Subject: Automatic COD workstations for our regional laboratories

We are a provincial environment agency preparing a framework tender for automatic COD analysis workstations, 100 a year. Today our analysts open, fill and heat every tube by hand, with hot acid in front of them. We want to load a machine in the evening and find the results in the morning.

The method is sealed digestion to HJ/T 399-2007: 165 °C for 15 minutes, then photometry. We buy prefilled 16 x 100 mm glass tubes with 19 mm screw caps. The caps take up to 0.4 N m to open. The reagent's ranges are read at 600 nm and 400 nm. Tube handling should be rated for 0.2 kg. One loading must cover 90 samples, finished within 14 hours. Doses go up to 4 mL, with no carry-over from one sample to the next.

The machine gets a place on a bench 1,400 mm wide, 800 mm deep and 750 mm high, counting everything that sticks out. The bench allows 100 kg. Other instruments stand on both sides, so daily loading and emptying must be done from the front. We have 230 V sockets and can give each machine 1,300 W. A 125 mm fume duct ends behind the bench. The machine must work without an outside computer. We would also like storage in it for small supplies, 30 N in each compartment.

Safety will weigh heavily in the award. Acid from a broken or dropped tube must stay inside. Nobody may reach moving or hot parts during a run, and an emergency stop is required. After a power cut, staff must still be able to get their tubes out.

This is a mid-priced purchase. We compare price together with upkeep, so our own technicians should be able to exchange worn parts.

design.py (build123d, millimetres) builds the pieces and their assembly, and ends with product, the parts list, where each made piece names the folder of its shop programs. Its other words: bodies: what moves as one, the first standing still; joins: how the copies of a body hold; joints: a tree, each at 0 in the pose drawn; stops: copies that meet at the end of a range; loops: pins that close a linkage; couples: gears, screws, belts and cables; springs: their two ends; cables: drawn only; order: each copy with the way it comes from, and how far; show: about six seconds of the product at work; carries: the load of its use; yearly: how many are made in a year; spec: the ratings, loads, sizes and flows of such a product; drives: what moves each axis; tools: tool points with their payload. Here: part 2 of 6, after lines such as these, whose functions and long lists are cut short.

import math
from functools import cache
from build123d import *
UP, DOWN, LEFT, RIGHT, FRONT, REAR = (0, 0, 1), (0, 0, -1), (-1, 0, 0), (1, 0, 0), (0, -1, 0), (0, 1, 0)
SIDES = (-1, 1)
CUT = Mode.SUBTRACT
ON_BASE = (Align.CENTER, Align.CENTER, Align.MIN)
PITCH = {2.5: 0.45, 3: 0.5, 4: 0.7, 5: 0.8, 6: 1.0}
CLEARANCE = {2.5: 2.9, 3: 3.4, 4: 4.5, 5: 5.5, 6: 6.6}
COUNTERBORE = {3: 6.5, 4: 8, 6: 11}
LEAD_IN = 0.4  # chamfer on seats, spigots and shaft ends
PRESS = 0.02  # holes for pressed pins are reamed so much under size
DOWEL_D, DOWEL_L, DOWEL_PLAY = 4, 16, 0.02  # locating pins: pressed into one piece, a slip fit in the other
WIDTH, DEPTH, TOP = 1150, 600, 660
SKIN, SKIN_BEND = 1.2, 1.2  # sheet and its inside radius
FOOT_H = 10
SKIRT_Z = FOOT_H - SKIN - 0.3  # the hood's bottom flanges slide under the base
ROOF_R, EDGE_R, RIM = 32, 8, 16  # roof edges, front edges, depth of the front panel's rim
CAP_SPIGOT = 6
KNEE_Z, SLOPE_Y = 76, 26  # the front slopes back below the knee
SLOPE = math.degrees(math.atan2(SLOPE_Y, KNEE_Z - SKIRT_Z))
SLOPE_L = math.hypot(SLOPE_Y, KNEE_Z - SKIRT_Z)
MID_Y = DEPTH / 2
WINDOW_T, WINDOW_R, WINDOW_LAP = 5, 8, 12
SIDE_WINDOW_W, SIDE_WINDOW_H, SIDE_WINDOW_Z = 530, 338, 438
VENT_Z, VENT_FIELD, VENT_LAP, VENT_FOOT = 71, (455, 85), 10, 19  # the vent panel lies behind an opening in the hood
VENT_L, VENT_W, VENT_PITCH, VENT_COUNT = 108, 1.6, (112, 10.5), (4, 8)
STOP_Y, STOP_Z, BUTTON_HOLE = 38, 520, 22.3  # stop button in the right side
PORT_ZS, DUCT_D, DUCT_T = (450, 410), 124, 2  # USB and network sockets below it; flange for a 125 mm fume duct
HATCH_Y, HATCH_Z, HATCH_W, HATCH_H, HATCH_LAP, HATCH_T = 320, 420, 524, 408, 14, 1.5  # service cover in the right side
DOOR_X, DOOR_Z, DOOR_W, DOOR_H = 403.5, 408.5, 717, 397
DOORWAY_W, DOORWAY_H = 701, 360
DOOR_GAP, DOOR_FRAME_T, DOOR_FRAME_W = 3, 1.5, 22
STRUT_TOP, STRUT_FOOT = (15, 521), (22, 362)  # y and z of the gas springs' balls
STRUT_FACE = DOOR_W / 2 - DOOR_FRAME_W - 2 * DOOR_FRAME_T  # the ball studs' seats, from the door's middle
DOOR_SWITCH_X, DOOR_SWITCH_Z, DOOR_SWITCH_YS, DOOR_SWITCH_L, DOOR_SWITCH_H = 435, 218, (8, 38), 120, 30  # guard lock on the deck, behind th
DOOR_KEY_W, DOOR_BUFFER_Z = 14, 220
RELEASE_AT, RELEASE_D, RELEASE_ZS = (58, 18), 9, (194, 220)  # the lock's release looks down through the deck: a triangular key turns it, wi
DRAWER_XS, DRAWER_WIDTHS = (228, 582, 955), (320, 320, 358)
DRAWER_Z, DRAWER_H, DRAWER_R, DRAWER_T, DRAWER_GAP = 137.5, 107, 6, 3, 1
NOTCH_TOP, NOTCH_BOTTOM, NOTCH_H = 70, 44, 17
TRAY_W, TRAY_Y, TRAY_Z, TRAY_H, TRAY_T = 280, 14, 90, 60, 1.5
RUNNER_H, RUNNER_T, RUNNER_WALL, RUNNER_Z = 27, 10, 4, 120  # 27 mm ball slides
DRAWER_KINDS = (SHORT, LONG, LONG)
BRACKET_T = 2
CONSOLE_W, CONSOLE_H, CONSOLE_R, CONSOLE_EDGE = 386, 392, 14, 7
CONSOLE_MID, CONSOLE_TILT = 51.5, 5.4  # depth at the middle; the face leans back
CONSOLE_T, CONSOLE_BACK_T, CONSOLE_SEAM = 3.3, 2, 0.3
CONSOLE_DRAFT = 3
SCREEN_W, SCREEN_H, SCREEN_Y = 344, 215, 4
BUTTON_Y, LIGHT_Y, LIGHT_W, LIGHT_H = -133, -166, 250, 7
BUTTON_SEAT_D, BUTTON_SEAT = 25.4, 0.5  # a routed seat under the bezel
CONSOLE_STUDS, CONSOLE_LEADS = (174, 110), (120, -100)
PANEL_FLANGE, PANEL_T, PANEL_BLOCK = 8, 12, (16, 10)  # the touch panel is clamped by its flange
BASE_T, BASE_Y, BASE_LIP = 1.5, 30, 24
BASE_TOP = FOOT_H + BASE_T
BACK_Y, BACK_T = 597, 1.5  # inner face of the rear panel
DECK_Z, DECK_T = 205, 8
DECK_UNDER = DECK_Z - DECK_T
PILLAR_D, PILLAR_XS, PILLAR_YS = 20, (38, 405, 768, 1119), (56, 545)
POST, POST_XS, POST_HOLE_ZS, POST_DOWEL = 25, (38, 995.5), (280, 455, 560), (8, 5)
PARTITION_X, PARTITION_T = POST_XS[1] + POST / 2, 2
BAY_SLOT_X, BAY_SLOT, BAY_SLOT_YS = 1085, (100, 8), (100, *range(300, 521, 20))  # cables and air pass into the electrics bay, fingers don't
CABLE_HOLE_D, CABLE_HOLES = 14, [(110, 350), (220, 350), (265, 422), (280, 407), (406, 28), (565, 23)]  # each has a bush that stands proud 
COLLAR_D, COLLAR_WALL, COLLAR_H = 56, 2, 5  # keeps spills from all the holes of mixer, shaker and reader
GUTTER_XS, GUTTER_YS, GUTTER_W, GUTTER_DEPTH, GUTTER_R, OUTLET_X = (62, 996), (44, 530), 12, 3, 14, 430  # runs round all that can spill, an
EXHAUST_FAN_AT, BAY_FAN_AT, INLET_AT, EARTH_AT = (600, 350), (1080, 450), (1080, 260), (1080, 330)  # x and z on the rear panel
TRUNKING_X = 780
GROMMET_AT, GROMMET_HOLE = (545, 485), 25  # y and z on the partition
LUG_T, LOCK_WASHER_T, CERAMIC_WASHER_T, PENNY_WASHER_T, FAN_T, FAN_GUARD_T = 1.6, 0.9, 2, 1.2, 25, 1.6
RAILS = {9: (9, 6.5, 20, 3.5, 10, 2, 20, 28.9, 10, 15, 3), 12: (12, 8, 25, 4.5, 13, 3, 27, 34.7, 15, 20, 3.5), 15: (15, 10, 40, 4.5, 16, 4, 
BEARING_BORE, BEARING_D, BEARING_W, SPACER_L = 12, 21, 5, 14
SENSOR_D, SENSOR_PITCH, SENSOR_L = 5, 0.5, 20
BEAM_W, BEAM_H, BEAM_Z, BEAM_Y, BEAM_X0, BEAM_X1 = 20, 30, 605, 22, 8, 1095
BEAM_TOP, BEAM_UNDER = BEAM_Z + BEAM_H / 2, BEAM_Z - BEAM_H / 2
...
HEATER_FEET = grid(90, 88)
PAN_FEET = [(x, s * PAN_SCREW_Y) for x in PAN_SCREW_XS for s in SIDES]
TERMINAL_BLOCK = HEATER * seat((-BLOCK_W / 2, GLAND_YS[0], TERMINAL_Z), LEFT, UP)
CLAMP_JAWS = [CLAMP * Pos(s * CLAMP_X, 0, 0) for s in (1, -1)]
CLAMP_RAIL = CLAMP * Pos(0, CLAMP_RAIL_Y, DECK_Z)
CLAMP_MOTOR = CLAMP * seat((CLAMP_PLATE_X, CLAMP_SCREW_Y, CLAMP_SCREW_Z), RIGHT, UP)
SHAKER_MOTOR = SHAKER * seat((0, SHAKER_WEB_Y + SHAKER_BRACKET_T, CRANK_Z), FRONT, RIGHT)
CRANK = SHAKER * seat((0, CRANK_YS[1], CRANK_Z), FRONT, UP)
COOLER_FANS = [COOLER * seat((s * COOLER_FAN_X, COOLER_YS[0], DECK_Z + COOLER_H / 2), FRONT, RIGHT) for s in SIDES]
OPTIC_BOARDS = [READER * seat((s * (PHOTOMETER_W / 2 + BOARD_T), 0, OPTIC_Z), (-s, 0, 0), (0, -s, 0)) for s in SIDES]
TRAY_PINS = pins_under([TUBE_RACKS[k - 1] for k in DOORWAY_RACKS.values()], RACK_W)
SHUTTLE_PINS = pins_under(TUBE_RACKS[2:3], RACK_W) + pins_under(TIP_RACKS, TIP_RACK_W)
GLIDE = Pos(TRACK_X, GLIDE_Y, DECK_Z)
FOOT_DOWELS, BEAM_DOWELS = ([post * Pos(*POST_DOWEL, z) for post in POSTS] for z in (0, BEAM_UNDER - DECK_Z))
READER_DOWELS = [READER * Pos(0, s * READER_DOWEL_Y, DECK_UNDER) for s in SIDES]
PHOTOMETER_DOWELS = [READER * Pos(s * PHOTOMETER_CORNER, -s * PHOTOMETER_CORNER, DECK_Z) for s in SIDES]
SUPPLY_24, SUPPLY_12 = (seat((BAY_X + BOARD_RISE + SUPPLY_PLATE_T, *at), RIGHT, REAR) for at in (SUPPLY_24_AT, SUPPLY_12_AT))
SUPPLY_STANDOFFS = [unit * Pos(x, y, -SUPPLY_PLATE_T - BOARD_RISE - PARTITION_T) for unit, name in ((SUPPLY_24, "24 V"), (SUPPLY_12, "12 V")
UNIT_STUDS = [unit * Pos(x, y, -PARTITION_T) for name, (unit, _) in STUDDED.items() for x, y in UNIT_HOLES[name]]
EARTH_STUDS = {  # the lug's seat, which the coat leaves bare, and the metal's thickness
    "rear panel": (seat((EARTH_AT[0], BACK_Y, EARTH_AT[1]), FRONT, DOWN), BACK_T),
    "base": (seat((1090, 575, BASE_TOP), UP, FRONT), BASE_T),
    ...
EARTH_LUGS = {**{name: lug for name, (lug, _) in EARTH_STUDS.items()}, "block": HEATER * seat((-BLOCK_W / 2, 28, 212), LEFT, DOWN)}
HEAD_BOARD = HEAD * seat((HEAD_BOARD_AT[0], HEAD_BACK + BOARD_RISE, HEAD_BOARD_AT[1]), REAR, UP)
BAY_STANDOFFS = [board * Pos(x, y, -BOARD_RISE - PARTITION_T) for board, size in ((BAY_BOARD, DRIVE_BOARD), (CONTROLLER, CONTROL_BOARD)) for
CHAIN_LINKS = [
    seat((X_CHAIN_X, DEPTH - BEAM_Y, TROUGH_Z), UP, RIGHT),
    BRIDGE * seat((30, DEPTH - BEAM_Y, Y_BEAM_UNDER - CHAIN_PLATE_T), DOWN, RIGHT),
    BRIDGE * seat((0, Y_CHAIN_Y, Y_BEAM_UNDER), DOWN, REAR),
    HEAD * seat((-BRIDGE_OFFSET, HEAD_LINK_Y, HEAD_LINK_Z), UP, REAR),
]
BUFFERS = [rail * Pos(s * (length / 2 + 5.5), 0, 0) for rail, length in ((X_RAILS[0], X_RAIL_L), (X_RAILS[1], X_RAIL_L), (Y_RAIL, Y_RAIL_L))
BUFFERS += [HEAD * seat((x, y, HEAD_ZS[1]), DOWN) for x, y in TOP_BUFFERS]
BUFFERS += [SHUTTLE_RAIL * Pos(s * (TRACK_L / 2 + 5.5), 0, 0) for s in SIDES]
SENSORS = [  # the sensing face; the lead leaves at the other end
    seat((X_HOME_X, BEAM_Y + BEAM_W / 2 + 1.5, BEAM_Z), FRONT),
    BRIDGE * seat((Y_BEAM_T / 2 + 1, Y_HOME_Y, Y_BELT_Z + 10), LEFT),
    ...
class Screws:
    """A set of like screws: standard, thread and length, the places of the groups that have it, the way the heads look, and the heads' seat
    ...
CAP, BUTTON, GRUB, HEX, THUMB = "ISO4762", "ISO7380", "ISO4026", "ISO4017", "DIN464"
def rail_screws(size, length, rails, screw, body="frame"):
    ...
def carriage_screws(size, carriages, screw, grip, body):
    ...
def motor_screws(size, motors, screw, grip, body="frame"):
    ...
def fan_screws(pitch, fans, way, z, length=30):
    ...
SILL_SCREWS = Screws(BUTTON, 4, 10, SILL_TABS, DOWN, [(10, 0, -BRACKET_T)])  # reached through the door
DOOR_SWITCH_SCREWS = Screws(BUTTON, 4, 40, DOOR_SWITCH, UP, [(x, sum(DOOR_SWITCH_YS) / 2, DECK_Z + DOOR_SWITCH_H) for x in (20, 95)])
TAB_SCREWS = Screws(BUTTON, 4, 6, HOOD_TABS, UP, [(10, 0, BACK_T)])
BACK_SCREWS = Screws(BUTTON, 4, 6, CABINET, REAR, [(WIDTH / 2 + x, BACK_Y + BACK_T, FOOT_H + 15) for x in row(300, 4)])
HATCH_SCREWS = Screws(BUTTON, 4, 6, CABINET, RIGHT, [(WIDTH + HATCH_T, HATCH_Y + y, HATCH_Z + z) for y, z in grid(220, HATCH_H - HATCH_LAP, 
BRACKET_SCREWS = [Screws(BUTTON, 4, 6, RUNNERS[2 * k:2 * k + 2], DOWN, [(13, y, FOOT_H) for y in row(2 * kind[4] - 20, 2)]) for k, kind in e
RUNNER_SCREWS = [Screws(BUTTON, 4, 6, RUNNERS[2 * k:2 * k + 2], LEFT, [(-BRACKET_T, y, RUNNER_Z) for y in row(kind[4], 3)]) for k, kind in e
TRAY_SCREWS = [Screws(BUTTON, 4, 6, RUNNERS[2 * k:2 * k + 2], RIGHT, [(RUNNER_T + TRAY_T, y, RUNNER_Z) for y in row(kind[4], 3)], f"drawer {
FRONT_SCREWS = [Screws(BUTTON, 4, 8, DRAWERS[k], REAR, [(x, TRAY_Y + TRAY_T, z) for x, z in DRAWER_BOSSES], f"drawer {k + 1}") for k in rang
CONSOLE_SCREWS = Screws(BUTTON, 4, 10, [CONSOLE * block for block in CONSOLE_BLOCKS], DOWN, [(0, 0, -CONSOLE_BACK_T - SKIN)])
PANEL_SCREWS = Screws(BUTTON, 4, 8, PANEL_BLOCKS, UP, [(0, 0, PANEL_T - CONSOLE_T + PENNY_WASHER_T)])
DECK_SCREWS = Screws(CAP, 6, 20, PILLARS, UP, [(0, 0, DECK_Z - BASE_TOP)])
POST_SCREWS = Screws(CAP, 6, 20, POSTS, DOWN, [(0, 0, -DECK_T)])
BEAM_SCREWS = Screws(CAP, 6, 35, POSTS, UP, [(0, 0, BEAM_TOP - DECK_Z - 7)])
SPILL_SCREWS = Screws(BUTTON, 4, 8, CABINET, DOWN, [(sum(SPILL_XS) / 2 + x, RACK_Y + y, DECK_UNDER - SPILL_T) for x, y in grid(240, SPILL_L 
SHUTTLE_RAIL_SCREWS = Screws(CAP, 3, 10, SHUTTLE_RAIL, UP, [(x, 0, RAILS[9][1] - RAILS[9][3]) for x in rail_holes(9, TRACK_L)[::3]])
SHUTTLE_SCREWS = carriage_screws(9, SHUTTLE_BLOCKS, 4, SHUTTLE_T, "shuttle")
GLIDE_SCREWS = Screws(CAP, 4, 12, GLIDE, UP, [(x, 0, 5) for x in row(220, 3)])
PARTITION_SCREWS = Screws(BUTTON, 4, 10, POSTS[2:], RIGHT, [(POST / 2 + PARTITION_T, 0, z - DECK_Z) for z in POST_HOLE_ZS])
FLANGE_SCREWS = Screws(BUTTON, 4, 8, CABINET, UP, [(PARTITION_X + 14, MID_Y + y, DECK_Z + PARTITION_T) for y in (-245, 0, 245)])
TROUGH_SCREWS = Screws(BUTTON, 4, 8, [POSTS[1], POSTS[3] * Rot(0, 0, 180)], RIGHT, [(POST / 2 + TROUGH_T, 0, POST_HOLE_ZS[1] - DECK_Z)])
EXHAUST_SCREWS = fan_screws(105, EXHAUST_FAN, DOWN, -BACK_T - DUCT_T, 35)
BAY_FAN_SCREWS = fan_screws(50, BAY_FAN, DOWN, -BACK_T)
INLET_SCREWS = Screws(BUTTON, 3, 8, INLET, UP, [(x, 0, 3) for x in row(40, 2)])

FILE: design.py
EARTH_SCREWS = {name: Screws(BUTTON, 4, 16 if name == "deck" else 10, lug, DOWN, [(0, 0, -t)]) for name, (lug, t) in EARTH_STUDS.items()}
SUPPLY_SCREWS = {name: Screws(BUTTON, d, 5, unit, DOWN, [(x, y, -SUPPLY_PLATE_T) for x, y in UNIT_HOLES[name]]) for name, unit, d in [("24 V", SUPPLY_24, 4), ("12 V", SUPPLY_12, 3)]}
SUPPLY_PLATE_SCREWS = Screws(BUTTON, 3, 6, SUPPLY_STANDOFFS, UP, [(0, 0, PARTITION_T + BOARD_RISE + SUPPLY_PLATE_T)])
BAY_BOARD_SCREWS = Screws(BUTTON, 3, 6, BAY_STANDOFFS, UP, [(0, 0, PARTITION_T + BOARD_RISE + BOARD_T)])

# Screws of the gantry
X_RAIL_SCREWS = rail_screws(15, X_RAIL_L, X_RAILS, 12)
X_TENSION_SCREWS = Screws(HEX, 4, 20, X_BEAMS, LEFT, [(BEAM_X0, 0, BEAM_Z)])  # a spanner turns them with the shell on
X_AXLE_SCREWS = Screws(BUTTON, 4, 5, AXLE_ENDS[:2], UP, [(0, 0, PENNY_WASHER_T)])
X_IDLER_SCREWS = Screws(BUTTON, 4, 18, X_AXLES, UP, [(0, 0, AXLE_COLLAR + 13)])
CROSS_SCREWS = Screws(CAP, 5, 30, CROSS_ENDS, DOWN, [(z, 0, BEAM_Y - BEAM_W / 2) for z in row(CROSS_SCREW_PITCH, 2)])
PILLOW_SCREWS = Screws(CAP, 4, 25, PILLOWS, RIGHT, [(BEAM_X1 - SHAFT_X, z, -PILLOW_T / 2) for z in row(CROSS_SCREW_PITCH, 2)])
X_BRACKET_SCREWS = Screws(BUTTON, 4, 25, CABINET, RIGHT, [(BEAM_X1, X_BRACKET_Y + y, BEAM_Z + z) for y, z in grid(CROSS_SCREW_PITCH, CROSS_SCREW_PITCH)])
X_MOTOR_SCREWS = motor_screws(23, X_MOTOR * Rot(180, 0, 0), 12, X_FLANGE_T)
X_PULLEY_SCREWS = Screws(GRUB, 3, 4, CROSS_SHAFTS, RIGHT, [(SHAFT_D / 2 - FLAT + 4, 0, SHAFT_FLAT_YS[0])], "x shaft")
COUPLING_SCREWS = Screws(GRUB, 4, 6, COUPLINGS, RIGHT, [(SHAFT_D / 2 - FLAT + 6, 0, z) for z in row(COUPLING_L - COUPLING_GRIP, 2)], "x shaft")
X_BLOCK_SCREWS = carriage_screws(15, X_BLOCKS, 8, 4.5, "bridge")
X_CLAMP_SCREWS = Screws(CAP, 3, 35, BRIDGE_ENDS, UP, [(x, X_BELT_Y + 8, BRIDGE_Z + BRIDGE_PLATE_T) for x in row(20, 2)], "bridge")
Y_BEAM_SCREWS = Screws(CAP, 5, 16, BRIDGE_ENDS, UP, [(0, y, BRIDGE_Z + BRIDGE_PLATE_T) for y in (72, 96)], "bridge")
Y_RAIL_SCREWS = rail_screws(15, Y_RAIL_L, Y_RAIL, 12, "bridge")
Y_TENSION_SCREW = Screws(CAP, 4, 20, BRIDGE, FRONT, [(Y_BEAM_T / 2 - AXLE_PULL, MID_Y - Y_BEAM_L / 2, Y_BELT_Z)], "bridge")
Y_AXLE_SCREW = Screws(BUTTON, 4, 5, AXLE_ENDS[2], UP, [(0, 0, PENNY_WASHER_T)], "bridge")
Y_IDLER_SCREW = Screws(BUTTON, 4, 14, Y_AXLE, UP, [(0, 0, AXLE_COLLAR + 9)], "bridge")
Y_MOTOR_SCREWS = motor_screws(17, Y_MOTOR, 12, 8, "bridge")
Y_ROTOR_SCREW = Screws(GRUB, 3, 4, Y_PULLEY, RIGHT, [(6, 0, 8)], "y rotor")
CHAIN_PLATE_SCREWS = Screws(CAP, 4, 10, BRIDGE, DOWN, [(0, y, Y_BEAM_UNDER - CHAIN_PLATE_T) for y in (470, 492)], "bridge")
LINK_SCREWS = [Screws(BUTTON, 3, length, link, UP, [(x, 0, 3) for x in (12, 22)], body) for link, length, body in zip(CHAIN_LINKS, (6, 6, 8, 6), ("frame", "bridge", "bridge", "head"))]

# Screws of the head
Y_BLOCK_SCREWS = carriage_screws(15, Y_BLOCKS, 8, 4.5, "head")
Y_CLAMP_SCREWS = Screws(BUTTON, 3, 12, HEAD, RIGHT, [(HEAD_X0, CARRIAGE_Y + y, Y_BELT_Z + 10) for y in row(20, 2)], "head")
HEAD_SCREWS = Screws(CAP, 4, 16, HEAD, LEFT, [(CARRIAGE_X, HEAD_Y + HEAD_T / 2, z) for z in HEAD_SCREW_ZS], "head")
CHAIN_BRACKET_SCREWS = Screws(BUTTON, 4, 8, HEAD, LEFT, [(CARRIAGE_X - BRACKET_T, HEAD_LINK_Y + y, HEAD_LINK_Z + 12) for y in (4, 24)], "head")
MOTOR_PLATE_SCREWS = Screws(CAP, 4, 14, HEAD, UP, [(x, HEAD_Y + HEAD_T / 2, MOTOR_Z) for x in (-27, 30, 98)], "head")
HEAD_MOTOR_SCREWS = motor_screws(17, HEAD_MOTORS, 10, MOTOR_PLATE_T, "head")
LIFT_RAIL_SCREWS = rail_screws(12, LIFT_RAIL_L, LIFT_RAILS, 10, "head")
LIFT_BLOCK_SCREWS = [carriage_screws(12, block, 12, 9, body) for block, body in zip(LIFT_BLOCKS, ("gripper carriage", "pipette lift"))]
LIFT_NUT_SCREWS = [Screws(CAP, 3, length, nut, DOWN, [(x, 0, -SLIDE_H - gap) for x in row(NUT_HOLES, 2)], body) for nut, length, gap, body in zip(LIFT_NUTS, (40, 30), (FLOAT_GAP, 0), ("gripper lift", "pipette lift"))]
SYRINGE_NUT_SCREWS = Screws(CAP, 3, 16, SYRINGE_NUT, DOWN, [(x, 0, -SYRINGE_SLIDE_H) for x in row(NUT_HOLES, 2)], "syringe")
HOLDER_SCREWS = Screws(CAP, 4, 16, HEAD, FRONT, [(x, HEAD_Y, sum(HOLDER_ZS) / 2) for x in (-18, 10)], "head")
KEEPER_SCREWS = Screws(BUTTON, 3, 8, KEEPER, UP, [(s * KEEPER_SCREW_X, 0, KEEPER_T) for s in SIDES], "head")
GUIDE_SCREW = Screws(GRUB, 3, 4, HEAD, RIGHT, [(SYRINGE_ARM + GUIDE_D / 2 + 4, SYRINGE_Y, sum(HOLDER_ZS) / 2)], "head")
PLUNGER_SCREW = Screws(GRUB, 3, 6, HEAD, LEFT, [(-SYRINGE_ARM - PLUNGER_D / 2 - 6, SYRINGE_Y, SYRINGE_Z + SYRINGE_SLIDE_H / 2)], "syringe")
PIPE_SCREW = Screws(GRUB, 4, 5, PIPETTE, FRONT, [(0, -PIPE_D / 2 - 5, PIPETTE_SLIDE_Z)], "pipette lift")
HEAD_BOARD_SCREWS = Screws(BUTTON, 3, 14, HEAD_BOARD, UP, [(x, y, BOARD_T) for x, y in board_holes(DRIVE_BOARD)], "head")
CODE_READER_SCREWS = Screws(BUTTON, 3, 12, HEAD, FRONT, [(x, HEAD_Y, CODE_READER_Z) for x in row(24, 2)], "head")
COVER_SCREWS = [Screws(BUTTON, 3, 6, HEAD, RIGHT, [(HEAD_X1 + COVER_T, HEAD_Y + HEAD_T / 2, z) for z in (402, 500)], "head"), Screws(BUTTON, 3, 6, HEAD, LEFT, [(CARRIAGE_X - COVER_T, 0, z) for z in (490, 545)], "head")]
DRIVE_PLATE_SCREWS = Screws(BUTTON, 3, 8, GRIPPER, UP, [(x, y, DRIVE_PLATE_Z + DRIVE_PLATE_T) for x, y in STANDOFFS], "gripper carriage")
SPINDLE_MOTOR_SCREWS = Screws(BUTTON, 3, 8, SPINDLE_MOTOR, UP, [(x, y, DRIVE_PLATE_T) for x, y in grid(GEAR_HOLES, GEAR_HOLES)], "gripper carriage")
SLIP_RING_SCREWS = Screws(CAP, 2.5, 6, GRIPPER, UP, [(x, 0, DRIVE_PLATE_Z + DRIVE_PLATE_T + 2) for x in row(18, 2)], "gripper carriage")
GEAR_SCREWS = [Screws(GRUB, 4, 5, gear, RIGHT, [(d / 2 - FLAT + 5, 0, GEAR_SCREW_Z)], body) for gear, d, body in zip(GEARS, (BEARING_BORE, GEAR_SHAFT_D), ("spindle", "spindle rotor"))]
SPINDLE_SCREWS = motor_screws(17, GRIPPER * Pos(0, 0, FLANGE_Z), 8, FLANGE_T, "spindle")
JAW_MOTOR = GRIPPER * seat((0, 0, GRIP_BODY_ZS[1]), DOWN, RIGHT)
JAW_MOTOR_SCREWS = motor_screws(17, JAW_MOTOR, 14, GRIP_ROOF, "spindle")

# Screws of the stations
HEATER_SCREWS = Screws(BUTTON, 4, 25, HEATER, DOWN, [(x, y, PAN_Z - PAN_T - CERAMIC_WASHER_T) for x, y in HEATER_FEET])
BLOCK_EARTH_SCREW = Screws(BUTTON, 4, 10, EARTH_LUGS["block"], UP, [(0, 0, LUG_T + LOCK_WASHER_T)])
CARTRIDGE_SCREWS = Screws(GRUB, 4, 6, HEATER, DOWN, [(-30, y, BLOCK_ZS[0]) for y in CARTRIDGE_YS])
CUTOUT_SCREWS = Screws(BUTTON, 3, 6, HEATER, LEFT, [(-BLOCK_W / 2 - 1, 0, PROBE_Z + z) for z in row(24, 2)])
TERMINAL_SCREW = Screws(BUTTON, 3, 20, TERMINAL_BLOCK, UP, [(0, 0, TERMINAL[2])])
PAN_SCREWS = Screws(BUTTON, 4, 20, HEATER, UP, [(x, y, DECK_Z + CERAMIC_L + PAN_T) for x, y in PAN_FEET])  # without them the whole heater lifts out
GUARD_SCREWS = Screws(BUTTON, 4, 8, HEATER, UP, [(x, s * (GUARD_Y + 9), DECK_Z + GUARD_T) for x in PAN_SCREW_XS for s in SIDES])
COOLER_SCREWS = Screws(CAP, 4, 16, COOLER, DOWN, [(x, 0, DECK_UNDER) for x in row(COOLER_W - 14, 2)])
COOLER_FAN_SCREWS = fan_screws(50, COOLER_FANS, UP, FAN_T + FAN_GUARD_T, 35)
CHUTE_SCREWS = Screws(THUMB, 4, 10, CHUTE, UP, [(s * CHUTE_SCREW[0], -s * CHUTE_SCREW[1], DECK_Z + CHUTE_T) for s in SIDES])
CLAMP_RAIL_SCREWS = rail_screws(9, CLAMP_RAIL_L, CLAMP_RAIL, 10)
CLAMP_PLATE_SCREWS = Screws(CAP, 4, 16, CLAMP, DOWN, [(CLAMP_PLATE_X + CLAMP_PLATE_T / 2, y, DECK_UNDER) for y in (-4, 55)])
CLAMP_MOTOR_SCREWS = motor_screws(17, CLAMP_MOTOR, 12, CLAMP_PLATE_T)
CLAMP_BODIES = ("clamp right", "clamp left")

CLAMP_BLOCKS = [jaw * Pos(0, CLAMP_RAIL_Y, DECK_Z) for jaw in CLAMP_JAWS]
CLAMP_JAW_SCREWS = [carriage_screws(9, block, 25, CLAMP_JAW_H, body) for block, body in zip(CLAMP_BLOCKS, CLAMP_BODIES)]
CLAMP_NUT_SCREWS = [Screws(GRUB, 3, 4, jaw, UP, [(0, CLAMP_SCREW_Y, CLAMP_SCREW_Z + CLAMP_NUT_D / 2 + 4)], body) for jaw, body in zip(CLAMP_JAWS, CLAMP_BODIES)]
SPINNER_SCREWS = motor_screws(17, [at * Pos(0, 0, HOUSING_Z) for at in SPINNERS], 45, 41.5)
CUP_SCREWS = [Screws(GRUB, 3, 4, at, LEFT, [(-6, 0, INDEX_Z)], body) for at, body in zip(SPINNERS, ("mixer", "reader"))]
PHOTOMETER_SCREWS = Screws(CAP, 4, 50, READER, UP, [(s * PHOTOMETER_CORNER, s * PHOTOMETER_CORNER, DECK_Z + PHOTOMETER_H - PHOTOMETER_SUNK) for s in SIDES])
OPTIC_SCREWS = Screws(BUTTON, 3, 6, OPTIC_BOARDS, DOWN, [(x, y, 0) for x, y in board_holes((OPTIC_BOARD, OPTIC_BOARD))])
SHAKER_SCREWS = Screws(CAP, 4, 14, SHAKER, UP, [(x, SHAKER_WEB_Y + 16, DECK_Z) for x in row(36, 2)])
SHAKER_MOTOR_SCREWS = motor_screws(17, SHAKER_MOTOR, 6, SHAKER_BRACKET_T)
CRANK_SCREW = Screws(GRUB, 4, 10, CRANK, RIGHT, [(12, 0, 7)], "crank")
SHAKER_CUP_SCREW = Screws(CAP, 4, 14, SHAKER, UP, [(0, 0, SHAKER_ZS[1] + SHAKER_CUP_SEAT)], "shaker")


# Nuts: the piece, the screws that it sits on, and how far down their shanks
NUTS = [
    ("Clinch nut", BACK_SCREWS, BACK_T + BASE_T), ("Clinch nut", TAB_SCREWS, BACK_T + BRACKET_T), ("Clinch nut", HATCH_SCREWS, HATCH_T + SKIN),
    *[("Clinch nut", screw_set, BASE_T + BRACKET_T) for screw_set in BRACKET_SCREWS], ("Clinch nut", SHAKER_SCREWS, DECK_T + SHAKER_BRACKET_T), ("Small clinch nut", LINK_SCREWS[0], 3 + TROUGH_T),
    ("Nut M4", EXHAUST_SCREWS, DUCT_T + BACK_T + FAN_T + FAN_GUARD_T), ("Nut M4", BAY_FAN_SCREWS, BACK_T + FAN_T), ("Nut M4", X_BRACKET_SCREWS, CROSS_T + X_BRACKET_T), ("Nut M4", X_MOTOR_SCREWS, X_FLANGE_T + X_BRACKET_T),
    *[("Nut M4", EARTH_SCREWS[name], t + LUG_T + LOCK_WASHER_T) for name, (_, t) in EARTH_STUDS.items()],
]
CLINCH_HOLE = {3: 4.2, 4: 5.4}

# Features that many pieces share; each works on the part that is being built


def section_plane(axis, at):
    return {"X": Plane.YZ.offset(at), "Y": Plane.XZ.offset(-at), "Z": Plane.XY.offset(at)}[axis]


def block(x0, x1, y0, y1, z0, z1, mode=Mode.ADD):
    with Locations(((x0 + x1) / 2, (y0 + y1) / 2, (z0 + z1) / 2)):
        Box(abs(x1 - x0), abs(y1 - y0), abs(z1 - z0), mode=mode)


def rounds(d, length, places, mode=Mode.ADD):
    """Cylinders that stand on the places."""
    with Locations(*places):
        Cylinder(d / 2, length, align=ON_BASE, mode=mode)


def bores(d, depth, places, lead_in=0):
    """Holes that go down from the places."""
    rounds(d, depth, [place * Pos(0, 0, -depth) for place in places], CUT)
    if lead_in:
        with Locations(*[place * Pos(0, 0, -lead_in) for place in places]):
            Cone(d / 2, d / 2 + lead_in, lead_in, align=ON_BASE, mode=CUT)


def seen_from(origin, places):
    return [origin.inverse() * place for place in places]


def threads(d, depth, places):
    """Tapped holes: the thread at its major diameter, and the tap drill's hole beyond it."""
    bores(d, depth, places)
    bores(d - PITCH[d], depth + 2 * PITCH[d], places)


def reamed(d, depth, places):
    """Blind holes for pins: reamed, with the drill's hole and point beyond."""
    bores(d, depth, places)
    drill = round(d - 0.2, 1)
    bores(drill, depth + 0.5, places)
    with Locations(*[place * seat((0, 0, -depth - 0.5), DOWN) for place in places]):
        Cone(drill / 2, 0, 0.3 * drill, align=ON_BASE, mode=CUT)


def clear(origin, *sets, sunk=0):
    """Clearance holes for screws, in a piece that stands at origin; sunk: counterbores above the heads' seats."""
    for screws in sets:
        places = seen_from(origin, screws.places)
        bores(CLEARANCE[screws.d], screws.length + 2, places)
        if sunk:
            rounds(COUNTERBORE[screws.d], sunk, places, CUT)


def tap(origin, *sets, through=0):
    """Tapped holes for screws, in a piece that stands at origin; through: so much further, for a hole that comes out."""
    for screws in sets:
        if through:
            bores(screws.d, screws.length + through, seen_from(origin, screws.places))
        else:
            threads(screws.d, screws.length + 2 * PITCH[screws.d], seen_from(origin, screws.places))


def clinch(origin, *sets):
    """Holes for the clinch nuts of screws."""
    for screws in sets:
        bores(CLINCH_HOLE[screws.d], screws.length, seen_from(origin, screws.places))


def tap_for_set_screws(origin, screws, outside=6):
    """Tapped holes from outside into the bore, on whose shaft the screws bear."""
    bores(screws.d, outside + screws.length + 1.5, [place * Pos(0, 0, outside) for place in seen_from(origin, screws.places)])


def tap_for_sensors(origin, sensors):
    rounds(SENSOR_D, SENSOR_L + 6, [place * Pos(0, 0, -2) for place in seen_from(origin, sensors)], CUT)


def bent_section(corners, thickness, radii):
    """The section of a bent sheet. One face runs through the corners, the metal lies left of it, and radii are the inside radii."""
    path = [Vector(*corner) for corner in corners]
    ways = [(b - a).normalized() for a, b in zip(path, path[1:])]
    lefts = [Vector(-way.Y, way.X) for way in ways]
    other = [p + (a + b) * (thickness / (1 + a.dot(b))) for p, a, b in zip(path, lefts[:1] + lefts, lefts + lefts[-1:])]
    radii = radii if isinstance(radii, (list, tuple)) else [radii] * (len(path) - 2)
    with BuildSketch() as section:
        Polygon(*[(p.X, p.Y) for p in path + other[::-1]], align=None)
        for k, radius in enumerate(radii, 1):
            inner, outer = (other[k], path[k]) if ways[k - 1].cross(ways[k]).Z > 0 else (path[k], other[k])
            for corner, r in ((outer, radius + thickness), (inner, radius)):
                fillet(section.vertices().sort_by_distance(corner)[0], r)
    return section.sketch


def bent(axis, start, end, corners, thickness, radii=None):
    """A bent sheet whose section runs along the axis from start to end; corners are (y, z), (x, z) or (x, y)."""
    section = section_plane(axis, start) * bent_section(corners, thickness, radii or thickness)
    extrude(section, amount=end - start, dir={"X": RIGHT, "Y": REAR, "Z": UP}[axis])


def turned(*profile):
    """A solid of revolution about z, from (diameter, z) corners."""
    with BuildSketch(Plane.XZ) as half:
        Polygon(*[(d / 2, z) for d, z in profile], align=None)
    revolve(half.sketch, Axis.Z)


# Cabinet


def make_base():
    with BuildPart() as base:
        bent("X", 2 * SKIN + 0.2, WIDTH - 2 * SKIN - 0.2, [(BASE_Y, FOOT_H + BASE_LIP), (BASE_Y, FOOT_H), (BACK_Y, FOOT_H), (BACK_Y, FOOT_H + BASE_LIP)], BASE_T)
        bores(CLEARANCE[6], BASE_T, PILLARS)
        for x in (0, WIDTH):  # the vent panels' feet slide past the front lip
            block(x - VENT_FOOT - 3, x + VENT_FOOT + 3, 0, BASE_Y + 4 * BASE_T, 0, FOOT_H + BASE_LIP, CUT)
        clear(CABINET, *BRACKET_SCREWS, EARTH_SCREWS["base"])
        clinch(CABINET, BACK_SCREWS)
    return base.part


def make_hood():
    flange, wall_z = 18, SKIRT_Z + SKIN + SKIN_BEND
    slope_in = RIM / math.cos(math.radians(SLOPE))
    with BuildPart() as hood:
        bent("Y", RIM, DEPTH, [(WIDTH, wall_z), (WIDTH, TOP), (0, TOP), (0, wall_z)], SKIN, ROOF_R - SKIN)
        bent("Y", 60, DEPTH, [(0, KNEE_Z), (0, SKIRT_Z), (flange, SKIRT_Z)], SKIN, SKIN_BEND)
        bent("Y", 60, DEPTH, [(WIDTH - flange, SKIRT_Z), (WIDTH, SKIRT_Z), (WIDTH, KNEE_Z)], SKIN, SKIN_BEND)
        with BuildSketch(Plane.YZ):  # follows the front panel's sloping rim
            Polygon((0, 0), (slope_in + SLOPE_Y * KNEE_Z / (KNEE_Z - SKIRT_Z), 0), (RIM, KNEE_Z + RIM * math.tan(math.radians(SLOPE / 2))), (0, KNEE_Z), align=None)
            with Locations((MID_Y, VENT_Z)):
                RectangleRounded(*VENT_FIELD, 2)
        extrude(amount=WIDTH, mode=CUT)
        with BuildSketch(Plane.YZ), Locations((MID_Y, SIDE_WINDOW_Z)):
            RectangleRounded(SIDE_WINDOW_W - 2 * WINDOW_LAP, SIDE_WINDOW_H - 2 * WINDOW_LAP, WINDOW_R)
        extrude(amount=SKIN, mode=CUT)
        with BuildSketch(Plane.YZ.offset(WIDTH)), Locations((HATCH_Y, HATCH_Z)):
            RectangleRounded(HATCH_W - 2 * HATCH_LAP, HATCH_H - 2 * HATCH_LAP, WINDOW_R)
        extrude(amount=-SKIN, mode=CUT)
        bores(BUTTON_HOLE, SKIN, [seat((WIDTH, STOP_Y, STOP_Z), RIGHT), *PORTS])
        clear(CABINET, EARTH_SCREWS["hood"])
        clinch(CABINET, HATCH_SCREWS)
    return hood.part


def make_vent_panel():  # its foot carries the shell on the base
    half, top = VENT_FIELD[0] / 2 + VENT_LAP, VENT_Z + VENT_FIELD[1] / 2 + VENT_LAP
    with BuildPart() as panel:
        bent("Y", MID_Y - half, MID_Y + half, [(SKIN, top), (SKIN, BASE_TOP), (VENT_FOOT, BASE_TOP)], SKIN, SKIN_BEND)
        with BuildSketch(Plane.YZ), Locations((MID_Y, VENT_Z)), GridLocations(*VENT_PITCH, *VENT_COUNT):
            Rectangle(VENT_L, VENT_W)
        extrude(amount=2 * SKIN, mode=CUT)
    return panel.part


def make_service_cover():
    with BuildPart() as cover:
        with BuildSketch(Plane.YZ.offset(WIDTH)), Locations((HATCH_Y, HATCH_Z)):
            RectangleRounded(HATCH_W, HATCH_H, WINDOW_R)
        extrude(amount=HATCH_T)
        clear(CABINET, HATCH_SCREWS, EARTH_SCREWS["cover"])
    return cover.part


def panel_rims(length):
    """Both side rims of the front panel, hanging down from z = 0, with the strip between them."""
    with BuildPart() as rims:
        bent("Z", -length, 0, [(0, RIM), (0, 0), (WIDTH, 0), (WIDTH, RIM)], SKIN, EDGE_R - SKIN)
    return rims.part


def make_front_panel():
    seam = 0.5  # half the gap between the rims at the knee, welded shut
    knee = Pos(0, 0, KNEE_Z)
    mitre = knee * Rot(SLOPE / 2, 0, 0)
    with BuildPart() as panel:
        bent("X", EDGE_R, WIDTH - EDGE_R, [(0, TOP - ROOF_R), (0, KNEE_Z), (SLOPE_Y, SKIRT_Z)], SKIN, SKIN_BEND)
        bent("X", ROOF_R, WIDTH - ROOF_R, [(RIM, TOP), (0, TOP), (0, TOP - ROOF_R)], SKIN, EDGE_R - SKIN)
        with BuildSketch(Plane.XZ), Locations((ROOF_R, TOP - ROOF_R), (WIDTH - ROOF_R, TOP - ROOF_R)):
            Circle(ROOF_R - EDGE_R - 0.1)
        extrude(amount=-SKIN)
        add((Pos(0, 0, TOP - ROOF_R) * panel_rims(TOP - ROOF_R - KNEE_Z)).split(Plane(mitre * Pos(0, 0, seam)), Keep.TOP))
        add((knee * Rot(SLOPE, 0, 0) * panel_rims(SLOPE_L)).split(Plane(mitre * Pos(0, 0, -seam)), Keep.BOTTOM))
        with BuildSketch(Plane.XZ):
            with Locations((DOOR_X, DOOR_Z)):
                RectangleRounded(DOORWAY_W, DOORWAY_H, WINDOW_R)
            for x, width in zip(DRAWER_XS, DRAWER_WIDTHS):
                with Locations((x, DRAWER_Z)):
                    RectangleRounded(width + 2 * DRAWER_GAP, DRAWER_H + 2 * DRAWER_GAP, DRAWER_R + DRAWER_GAP)
            with Locations(*[(DOOR_X + x, z) for x, z in HINGE_STUDS]):
                Circle(CLEARANCE[3] / 2)
            with Locations((DOOR_SWITCH_X, DOOR_SWITCH_Z)):
                RectangleRounded(DOOR_KEY_W + 4, 7, 2)
        extrude(amount=-SKIN, mode=CUT)
        bores(32, 6, [CONSOLE * Pos(*CONSOLE_LEADS, 0)])  # clears the grommet of the console's cables
        clear(CABINET, CONSOLE_SCREWS)
    return panel.part


def make_corner_cap():
    with BuildPart() as cap:
        with BuildSketch(Plane.XY) as section:
            Polygon((-ROOF_R, 0), (EDGE_R - ROOF_R, 0), (EDGE_R - ROOF_R, RIM), (-ROOF_R, RIM), align=None)
            with Locations((-ROOF_R + EDGE_R / 2, EDGE_R / 2)):
                Rectangle(EDGE_R, EDGE_R, mode=CUT)
            with BuildLine():
                RadiusArc((EDGE_R - ROOF_R, 0), (-ROOF_R, EDGE_R), EDGE_R)
                Polyline((-ROOF_R, EDGE_R), (EDGE_R - ROOF_R, EDGE_R), (EDGE_R - ROOF_R, 0))
            make_face()
            with Locations((SKIN + 0.05 - ROOF_R, RIM)):  # a spigot that locates it in the hood for welding
                Rectangle(EDGE_R - SKIN - 0.05, CAP_SPIGOT, align=Align.MIN)
        revolve(section.sketch, Axis.Y, 90)
    return cap.part


def make_hood_tab():
    with BuildPart() as tab:
        bent("Y", -10, 10, [(16, 0), (0, 0), (0, -18)], BRACKET_T)
        clinch(HOOD_TABS[0], TAB_SCREWS)
    return tab.part


def grille(d, pitch=9):
    """Slots that fill a fan's circle."""
    with BuildSketch() as slots:
        for y in row(pitch, int(d // pitch)):
            with Locations((0, y)):
                SlotOverall(2 * math.sqrt((d / 2) ** 2 - y ** 2), pitch - 3)
    return slots.sketch


def make_rear_panel():
    gap = SKIN + 0.4
    with BuildPart() as panel:
        with BuildSketch(section_plane("Y", BACK_Y)) as outline:
            Polygon((gap, FOOT_H + 2), (WIDTH - gap, FOOT_H + 2), (WIDTH - gap, TOP - gap), (gap, TOP - gap), align=None)
            fillet(outline.vertices().group_by(Axis.Y)[-1], ROOF_R - gap)
            for at, d in ((EXHAUST_FAN_AT, 114), (BAY_FAN_AT, 56)):
                with Locations(at):
                    add(grille(d), mode=CUT)
            with Locations(INLET_AT):
                RectangleRounded(27.5, 47.5, 2, mode=CUT)  # IEC 60320 C14 inlet with switch and fuse
        extrude(amount=-BACK_T)
        clear(CABINET, TAB_SCREWS, BACK_SCREWS, EXHAUST_SCREWS, BAY_FAN_SCREWS, INLET_SCREWS, EARTH_SCREWS["rear panel"])
    return panel.part


def make_side_window():
    with BuildPart() as pane:
        with BuildSketch():
            RectangleRounded(SIDE_WINDOW_W, SIDE_WINDOW_H, WINDOW_R)
        extrude(amount=WINDOW_T)
    return pane.part


def make_door_pane():
    with BuildPart() as pane:
        with BuildSketch():
            RectangleRounded(DOOR_W, DOOR_H, WINDOW_R)
        extrude(amount=WINDOW_T)
    return pane.part


def make_door_frame():
    face_y, lug = -DOOR_GAP - DOOR_FRAME_T, 13
    with BuildPart() as frame:
        with BuildSketch(section_plane("Y", face_y)), Locations((0, DOOR_Z)):
            RectangleRounded(DOOR_W - 2, DOOR_H - 2, WINDOW_R - 1)
            RectangleRounded(DOOR_W - 2 * DOOR_FRAME_W, DOOR_H - 2 * DOOR_FRAME_W, WINDOW_R, mode=CUT)
        extrude(amount=-DOOR_FRAME_T)
        zs, reach = (STRUT_TOP[1] - lug, STRUT_TOP[1] + lug), STRUT_TOP[0] + 9
        bent("Z", *zs, [(-STRUT_FACE - 10, face_y), (-STRUT_FACE, face_y), (-STRUT_FACE, reach)], DOOR_FRAME_T)
        bent("Z", *zs, [(STRUT_FACE, reach), (STRUT_FACE, face_y), (STRUT_FACE + 10, face_y)], DOOR_FRAME_T)
        bores(6.5, DOOR_FRAME_T, seen_from(DOOR, STRUT_STUDS[:2]))
    return frame.part


def make_strut_bracket():
    with BuildPart() as bracket:
        bent("Y", -15, 15, [(0, STRUT_FOOT[0] + 9), (0, 0), (38, 0)], DOOR_FRAME_T)
        bores(6.5, DOOR_FRAME_T, seen_from(STRUT_BRACKETS[0], STRUT_STUDS[2:3]))
    return bracket.part


def drawer_front(width):
    with BuildPart() as front:
        with BuildSketch(Plane.XZ) as outline:
            with Locations((0, DRAWER_Z)):
                RectangleRounded(width, DRAWER_H, DRAWER_R)
            top = DRAWER_Z + DRAWER_H / 2
            Polygon((-NOTCH_TOP / 2, top), (-NOTCH_BOTTOM / 2, top - NOTCH_H), (NOTCH_BOTTOM / 2, top - NOTCH_H), (NOTCH_TOP / 2, top), align=None, mode=CUT)
            fillet(outline.vertices().filter_by_position(Axis.X, -NOTCH_TOP, NOTCH_TOP), 5)
        extrude(amount=-DRAWER_T)
    return front.part


def make_drawer_front():
    return drawer_front(DRAWER_WIDTHS[0])


def make_wide_drawer_front():
    return drawer_front(DRAWER_WIDTHS[2])


def drawer_tray(k):
    corner, rim, back = 2 * TRAY_T, TRAY_Z + TRAY_H, TRAY_Y + DRAWER_KINDS[k][0]
    with BuildPart() as tray:
        bent("Y", TRAY_Y + corner, back - corner, [(-TRAY_W / 2, rim), (-TRAY_W / 2, TRAY_Z), (TRAY_W / 2, TRAY_Z), (TRAY_W / 2, rim)], TRAY_T)
        bent("X", corner - TRAY_W / 2, TRAY_W / 2 - corner, [(TRAY_Y, DRAWER_Z + DRAWER_H / 2), (TRAY_Y, TRAY_Z), (back, TRAY_Z), (back, rim)], TRAY_T)
        clear(DRAWERS[k], TRAY_SCREWS[k], FRONT_SCREWS[k])
    return tray.part


def make_short_drawer_tray():
    return drawer_tray(0)


def make_drawer_tray():
    return drawer_tray(1)


def runner_bracket(k):
    half = DRAWER_KINDS[k][4] + 10
    with BuildPart() as bracket:
        bent("Y", -half, half, [(-BRACKET_T, RUNNER_Z + 12), (-BRACKET_T, BASE_TOP), (21, BASE_TOP)], BRACKET_T)
        with BuildSketch(Plane.YZ), Locations((0, 66)):
            RectangleRounded(2 * half - 50, 76, 10)
        extrude(amount=-BRACKET_T, mode=CUT)
        clear(RUNNERS[2 * k], RUNNER_SCREWS[k])
        clinch(RUNNERS[2 * k], BRACKET_SCREWS[k])
    return bracket.part


def make_short_runner_bracket():
    return runner_bracket(0)


def make_runner_bracket():
    return runner_bracket(1)

def console_body(inset):
    """The console's wedge, so much smaller all round than its outside."""
    with BuildPart() as wedge:
        with BuildSketch():
            RectangleRounded(CONSOLE_W - 2 * inset, CONSOLE_H - 2 * inset, CONSOLE_R - inset)
        extrude(amount=2 * CONSOLE_MID, taper=CONSOLE_DRAFT)
        split(bisect_by=Plane(CONSOLE_FACE).offset(-inset), keep=Keep.BOTTOM)
        fillet(wedge.faces().sort_by(Axis.Z)[-1].edges(), CONSOLE_EDGE - inset)
    return wedge.part


def make_console():
    with BuildPart() as console:
        add(console_body(0))
        add(console_body(CONSOLE_T), mode=CUT)
        split(bisect_by=Plane.XY.offset(CONSOLE_SEAM))
        with BuildSketch(Plane(CONSOLE_FACE)):
            with Locations((0, SCREEN_Y)):
                RectangleRounded(SCREEN_W + 0.6, SCREEN_H + 0.6, 2.3)
            with Locations((0, BUTTON_Y)):
                Circle(BUTTON_HOLE / 2)
            with Locations((0, LIGHT_Y)):
                SlotOverall(LIGHT_W + 0.2, LIGHT_H + 0.2)
        extrude(amount=-CONSOLE_T - 1, mode=CUT)
        bores(BUTTON_SEAT_D, BUTTON_SEAT, [CONSOLE_FACE * Pos(0, BUTTON_Y, 0)])
    return console.part


def make_console_back():
    with BuildPart() as back:
        with BuildSketch():
            RectangleRounded(CONSOLE_W, CONSOLE_H, CONSOLE_R)
            with Locations(CONSOLE_LEADS):
                Circle(GROMMET_HOLE / 2, mode=CUT)
        extrude(amount=-CONSOLE_BACK_T)
        clear(CONSOLE, CONSOLE_SCREWS)
    return back.part


def make_console_block():
    wall, height = CONSOLE_W / 2 - CONSOLE_T - CONSOLE_STUDS[0], 18
    with BuildPart() as piece:
        with BuildSketch(Plane.XZ):
            Polygon((-7, 0), (wall, 0), (wall - height * math.tan(math.radians(CONSOLE_DRAFT)), height), (-7, height), align=None)
        extrude(amount=14, both=True)
        bores(5, 10, [seat((0, 0, 0), DOWN)])  # heat-set insert M4
    return piece.part


def make_panel_block():
    height = PANEL_T - CONSOLE_T
    with BuildPart() as piece:
        Box(*PANEL_BLOCK, height, align=ON_BASE)
        bores(5, height, [Pos(0, 0, height)])  # heat-set insert M4
    return piece.part


def make_light_strip():
    with BuildPart() as strip:
        with BuildSketch():
            SlotOverall(LIGHT_W, LIGHT_H)
        extrude(amount=4)
    return strip.part


def make_pillar():
    length = DECK_UNDER - BASE_TOP
    with BuildPart() as pillar:
        Cylinder(PILLAR_D / 2, length, align=ON_BASE)
        threads(6, 19, [Pos(0, 0, length), seat((0, 0, 0), DOWN)])
    return pillar.part


def make_post():
    length = BEAM_UNDER - DECK_Z
    with BuildPart() as post:
        Box(POST, POST, length, align=ON_BASE)
        threads(6, 15, [Pos(0, 0, length), seat((0, 0, 0), DOWN)])
        reamed(DOWEL_D - PRESS, DOWEL_L / 2, [Pos(*POST_DOWEL, length), seat((*POST_DOWEL, 0), DOWN)])
        bores(4, POST, [seat((POST / 2, 0, z - DECK_Z), RIGHT) for z in POST_HOLE_ZS])
    return post.part


DECK_BUSHES = [Pos(x, y, DECK_Z) for x, y in CABLE_HOLES + [(TRUNKING_X, 580)]]


def gutter_edge(side):
    """The gutter's inner (-1) or outer (1) edge."""
    with BuildSketch() as edge, Locations((sum(GUTTER_XS) / 2, sum(GUTTER_YS) / 2)):
        RectangleRounded(GUTTER_XS[1] - GUTTER_XS[0] + side * GUTTER_W, GUTTER_YS[1] - GUTTER_YS[0] + side * GUTTER_W, GUTTER_R + side * GUTTER_W / 2)
    return edge.sketch


def make_deck(gutter=True):
    top, kerb = Pos(0, 0, DECK_Z), KERB_T + KERB_BED
    with BuildPart() as deck:
        with BuildSketch(Plane.XY.offset(DECK_UNDER)):
            with Locations((WIDTH / 2, MID_Y)):
                RectangleRounded(WIDTH - 12, DEPTH - 14, 6)
            with Locations((sum(SPILL_XS) / 2, RACK_Y)):
                RectangleRounded(SPILL_XS[1] - SPILL_XS[0] - 2 * SPILL_LAP, SPILL_L - 2 * SPILL_LAP, 3, mode=CUT)
            with Locations((HEATER_AT[0] + sum(KERB_XS) / 2, HEATER_AT[1])):
                RectangleRounded(KERB_XS[1] - KERB_XS[0] + 2 * kerb, 2 * (KERB_Y + kerb), KERB_T + kerb, mode=CUT)
            with Locations(CHUTE_AT):
                RectangleRounded(BIN_W + 2, BIN_L + 2, 6, mode=CUT)
            with Locations(*[(BAY_SLOT_X, y) for y in BAY_SLOT_YS]):
                SlotOverall(*BAY_SLOT, mode=CUT)
            with Locations(SHAKER_AT):
                Circle(CUP_D / 2 + 0.5, mode=CUT)
            with Locations(MIXER_AT, READER_AT):  # holds down the bearings' outer rings
                Circle(9.5, mode=CUT)
            with Locations(CLAMP_AT):
                Circle(CATCH_D / 2 + 0.1, mode=CUT)
        extrude(amount=DECK_T)
        if gutter:
            with BuildSketch(Plane(top)):
                add(gutter_edge(1))
                add(gutter_edge(-1), mode=CUT)
                with Locations((OUTLET_X, sum(GUTTER_YS) / 2)):
                    Rectangle(GUTTER_W, GUTTER_YS[1] - GUTTER_YS[0])
            extrude(amount=-GUTTER_DEPTH, mode=CUT)
        bores(CABLE_HOLE_D, DECK_T, DECK_BUSHES)
        bores(RELEASE_D + 2, DECK_T, [RELEASE * top])
        bores(SHAKER_ROD_D - PRESS, DECK_T, [SHAKER * top * Pos(s * SHAKER_ROD_X, 0, 0) for s in SIDES])
        bores(DOWEL_D + DOWEL_PLAY, DECK_T, FOOT_DOWELS)
        bores(DOWEL_D - PRESS, DECK_T, [place * Pos(0, 0, DECK_T) for place in READER_DOWELS] + PHOTOMETER_DOWELS)
        bores(LATCH_PIN + 0.1, LATCH_TRAVEL + 0.5, [top * Pos(LATCH_AT[0] - x, LATCH_AT[1], 0) for x in (0, SHUTTLE_TRAVEL)], LEAD_IN)  # the shuttle is locked at work and for loading
        bores(4, DECK_T, BUFFERS[11:])
        clear(CABINET, DECK_SCREWS, POST_SCREWS, COOLER_SCREWS, CLAMP_PLATE_SCREWS, SHAKER_SCREWS, EARTH_SCREWS["deck"])
        clear(CABINET, SPINNER_SCREWS, sunk=4)
        tap(CABINET, SILL_SCREWS, DOOR_SWITCH_SCREWS, SPILL_SCREWS, FLANGE_SCREWS, PAN_SCREWS, GUARD_SCREWS, CHUTE_SCREWS, CLAMP_RAIL_SCREWS, SHUTTLE_RAIL_SCREWS, GLIDE_SCREWS, PHOTOMETER_SCREWS, through=4)
    return deck.part


def make_spill_collar():
    return make_ring(COLLAR_D - 2 * COLLAR_WALL, COLLAR_D, COLLAR_H)


def make_spill_tray():
    y0, y1, floor, flange = RACK_Y - SPILL_L / 2, RACK_Y + SPILL_L / 2, RACK_Z - SPILL_T, DECK_UNDER - SPILL_T
    with BuildPart() as tray:
        bent("X", *SPILL_XS, [(y0 - SPILL_FLANGE, flange), (y0 - SPILL_T, flange), (y0 - SPILL_T, floor), (y1 + SPILL_T, floor), (y1 + SPILL_T, flange), (y1 + SPILL_FLANGE, flange)], SPILL_T)
        bores(RACK_PIN_D / 2 + 0.1, SPILL_T, TRAY_PINS)
        bores(PILLAR_D + 4, SPILL_T, [Pos(x, PILLAR_YS[0], DECK_UNDER) for x in PILLAR_XS[1:3]])  # notches round two pillars
        clear(CABINET, SPILL_SCREWS)
    return tray.part


def make_tray_end():
    with BuildPart() as end:
        with BuildSketch(Plane.YZ):
            RectangleRounded(SPILL_L + 2 * SPILL_T, DECK_UNDER - RACK_Z + SPILL_T, 2 * SPILL_T, align=(Align.CENTER, Align.MIN))
        extrude(amount=SPILL_T)
    return end.part


def make_rack_pin():  # its spigot is welded from below
    with BuildPart() as pin:
        turned((0, -SPILL_T), (RACK_PIN_D / 2, -SPILL_T), (RACK_PIN_D / 2, 0), (RACK_PIN_D, 0), (RACK_PIN_D, RACK_PIN_LAND), (1, RACK_PIN_H), (0, RACK_PIN_H))
    return pin.part


def make_shuttle():
    t, (lip_l, lip_h), (front, rear) = SHUTTLE_T, SHUTTLE_LIP, SHUTTLE_YS
    x0, x1, y0, y1, floor = SHUTTLE_X - SHUTTLE_W / 2, SHUTTLE_X + SHUTTLE_W / 2, RACK_Y - SHUTTLE_L / 2 - t, RACK_Y + SHUTTLE_L / 2 + t, RACK_Z + SHUTTLE_RISE - t
    with BuildPart() as shuttle:
        bent("X", x0, x1, [(front, SHUTTLE_Z), (y0, SHUTTLE_Z), (y0, floor), (y1, floor), (y1, SHUTTLE_Z), (rear, SHUTTLE_Z)], t)
        for x in (x0, x1):  # reliefs, in which the lips are folded down
            block(x - 3 * t, x + 3 * t, RACK_Y - lip_l / 2 - 2, RACK_Y + lip_l / 2 + 2, floor, floor + t, CUT)
        bent("Y", RACK_Y - lip_l / 2, RACK_Y + lip_l / 2, [(x0 + t, floor + t - lip_h), (x0 + t, floor), (x1 - t, floor), (x1 - t, floor + t - lip_h)], t)
        with BuildSketch(Plane.XY.offset(floor)), Locations((SHUTTLE_X, RACK_Y)):
            RectangleRounded(*SHUTTLE_WINDOW, 15)
        extrude(amount=t, mode=CUT)
        with BuildSketch(Plane.XY.offset(SHUTTLE_Z)) as ear:  # for the index plunger
            Polygon((x0, rear), (x0 + SHUTTLE_EAR[0], rear), (2 * LATCH_AT[0] - x0, SHUTTLE_EAR[1]), (x0, SHUTTLE_EAR[1]), align=None)
            fillet(ear.vertices().group_by(Axis.Y)[-1], 8)
            with Locations(LATCH_AT):
                Circle(LATCH_D / 2 + 0.5, mode=CUT)
        extrude(amount=t)
        bores(RACK_PIN_D / 2 + 0.1, t, SHUTTLE_PINS)
        clear(CABINET, SHUTTLE_SCREWS)
    return shuttle.part


def make_glide_strip():
    with BuildPart() as strip:
        with BuildSketch():
            RectangleRounded(TRACK_L, GLIDE_W, 3)
        extrude(amount=SHUTTLE_Z - DECK_Z)
        clear(GLIDE, GLIDE_SCREWS, sunk=5)
    return strip.part


def make_partition():
    edge, top = BEAM_Y - POST / 2, TOP - 4
    with BuildPart() as wall:
        bent("Y", edge, DEPTH - edge, [(PARTITION_X, top), (PARTITION_X, DECK_Z), (PARTITION_X + 22, DECK_Z)], PARTITION_T)
        with BuildSketch(Plane.YZ.offset(PARTITION_X)):
            with Locations((0, TOP), (DEPTH, TOP)):  # the X beams and belts pass here
                RectangleRounded(100, 2 * (TOP - BEAM_UNDER + 1), 4)
            with Locations(GROMMET_AT):  # the way to the drag chain
                Circle(GROMMET_HOLE / 2)
        extrude(amount=PARTITION_T, mode=CUT)
        rounds(4.2, PARTITION_T, BAY_STANDOFFS + SUPPLY_STANDOFFS, CUT)
        rounds(4, PARTITION_T, UNIT_STUDS, CUT)
        clear(CABINET, PARTITION_SCREWS, FLANGE_SCREWS)
    return wall.part


def supply_plate(name, place):
    x, y = supply_plate_holes(name)[-1]
    with BuildPart() as plate:
        with BuildSketch():
            RectangleRounded(2 * x + 10, 2 * y + 16, 3)
        extrude(amount=-SUPPLY_PLATE_T)
        bores(CLEARANCE[3], SUPPLY_PLATE_T, [Pos(*hole, 0) for hole in supply_plate_holes(name)])
        clear(place, SUPPLY_SCREWS[name])
    return plate.part


def make_motion_supply_plate():
    return supply_plate("24 V", SUPPLY_24)


def make_computer_supply_plate():
    return supply_plate("12 V", SUPPLY_12)


# Gantry


def make_x_beam():
    at = X_BEAMS[0]
    with BuildPart() as beam:
        block(BEAM_X0, BEAM_X1, -BEAM_W / 2, BEAM_W / 2, BEAM_UNDER, BEAM_TOP + RAIL_LIP)
        block(BEAM_X0, BEAM_X1, -RAILS[15][0] / 2, RAILS[15][0] / 2 + RAIL_ROOM, BEAM_TOP, BEAM_TOP + RAIL_LIP, CUT)
        with BuildSketch(Plane.XZ), Locations((X_IDLER_X, BEAM_Z)):
            SlotOverall(TENSION_SLOT, AXLE_D + 0.1)
        extrude(amount=BEAM_W / 2, both=True, mode=CUT)
        bores(SHAFT_SEAT, BEAM_W, [seat((SHAFT_X, BEAM_W / 2, BEAM_Z), REAR)])  # flanged bearing F688
        bores(CLEARANCE[4], X_IDLER_X - BEAM_X0, seen_from(at, X_TENSION_SCREWS.places[:1]))
        clear(at, BEAM_SCREWS, sunk=7)
        clear(at, CROSS_SCREWS)
        rounds(DOWEL_D + DOWEL_PLAY, BEAM_H, seen_from(at, BEAM_DOWELS[::2]), CUT)
        tap(at, X_RAIL_SCREWS)
        threads(4, 7, seen_from(at, BUFFERS[:2]))
        tap_for_sensors(at, SENSORS[:1])
    return beam.part


AXLE_THREADS = (6.1, 5.3)  # for the idler, and for the washer


def make_idler_axle():
    with BuildPart() as axle:
        turned((0, -AXLE_L), (AXLE_D - 2 * LEAD_IN, -AXLE_L), (AXLE_D, LEAD_IN - AXLE_L), (AXLE_D, 0), (16, 0), (16, AXLE_COLLAR - 0.5), (8, AXLE_COLLAR - 0.5), (7, AXLE_COLLAR), (0, AXLE_COLLAR))
        for depth, end in zip(AXLE_THREADS, (Pos(0, 0, AXLE_COLLAR), seat((0, 0, -AXLE_L), DOWN))):
            threads(4, depth, [end])
        bores(4, AXLE_D, [seat((AXLE_D / 2, 0, -AXLE_PULL), RIGHT)])
    return axle.part


def make_cross_shaft():
    with BuildPart() as shaft:
        rounds(SHAFT_D, SHAFT_YS[1] - SHAFT_YS[0], [Pos(0, 0, SHAFT_YS[0])])
        for y in SHAFT_FLAT_YS:  # flats for the set screws
            block(SHAFT_D / 2 - FLAT, SHAFT_D, -SHAFT_D, SHAFT_D, y - SHAFT_FLAT_L / 2, y + SHAFT_FLAT_L / 2, CUT)
    return shaft.part


def make_cross_member():
    with BuildPart() as member:
        block(CROSS_X, BEAM_X1, BEAM_Y + BEAM_W / 2, DEPTH - BEAM_Y - BEAM_W / 2, BEAM_UNDER, BEAM_TOP)
        tap(CABINET, CROSS_SCREWS)
        clear(CABINET, PILLOW_SCREWS, X_BRACKET_SCREWS)
    return member.part
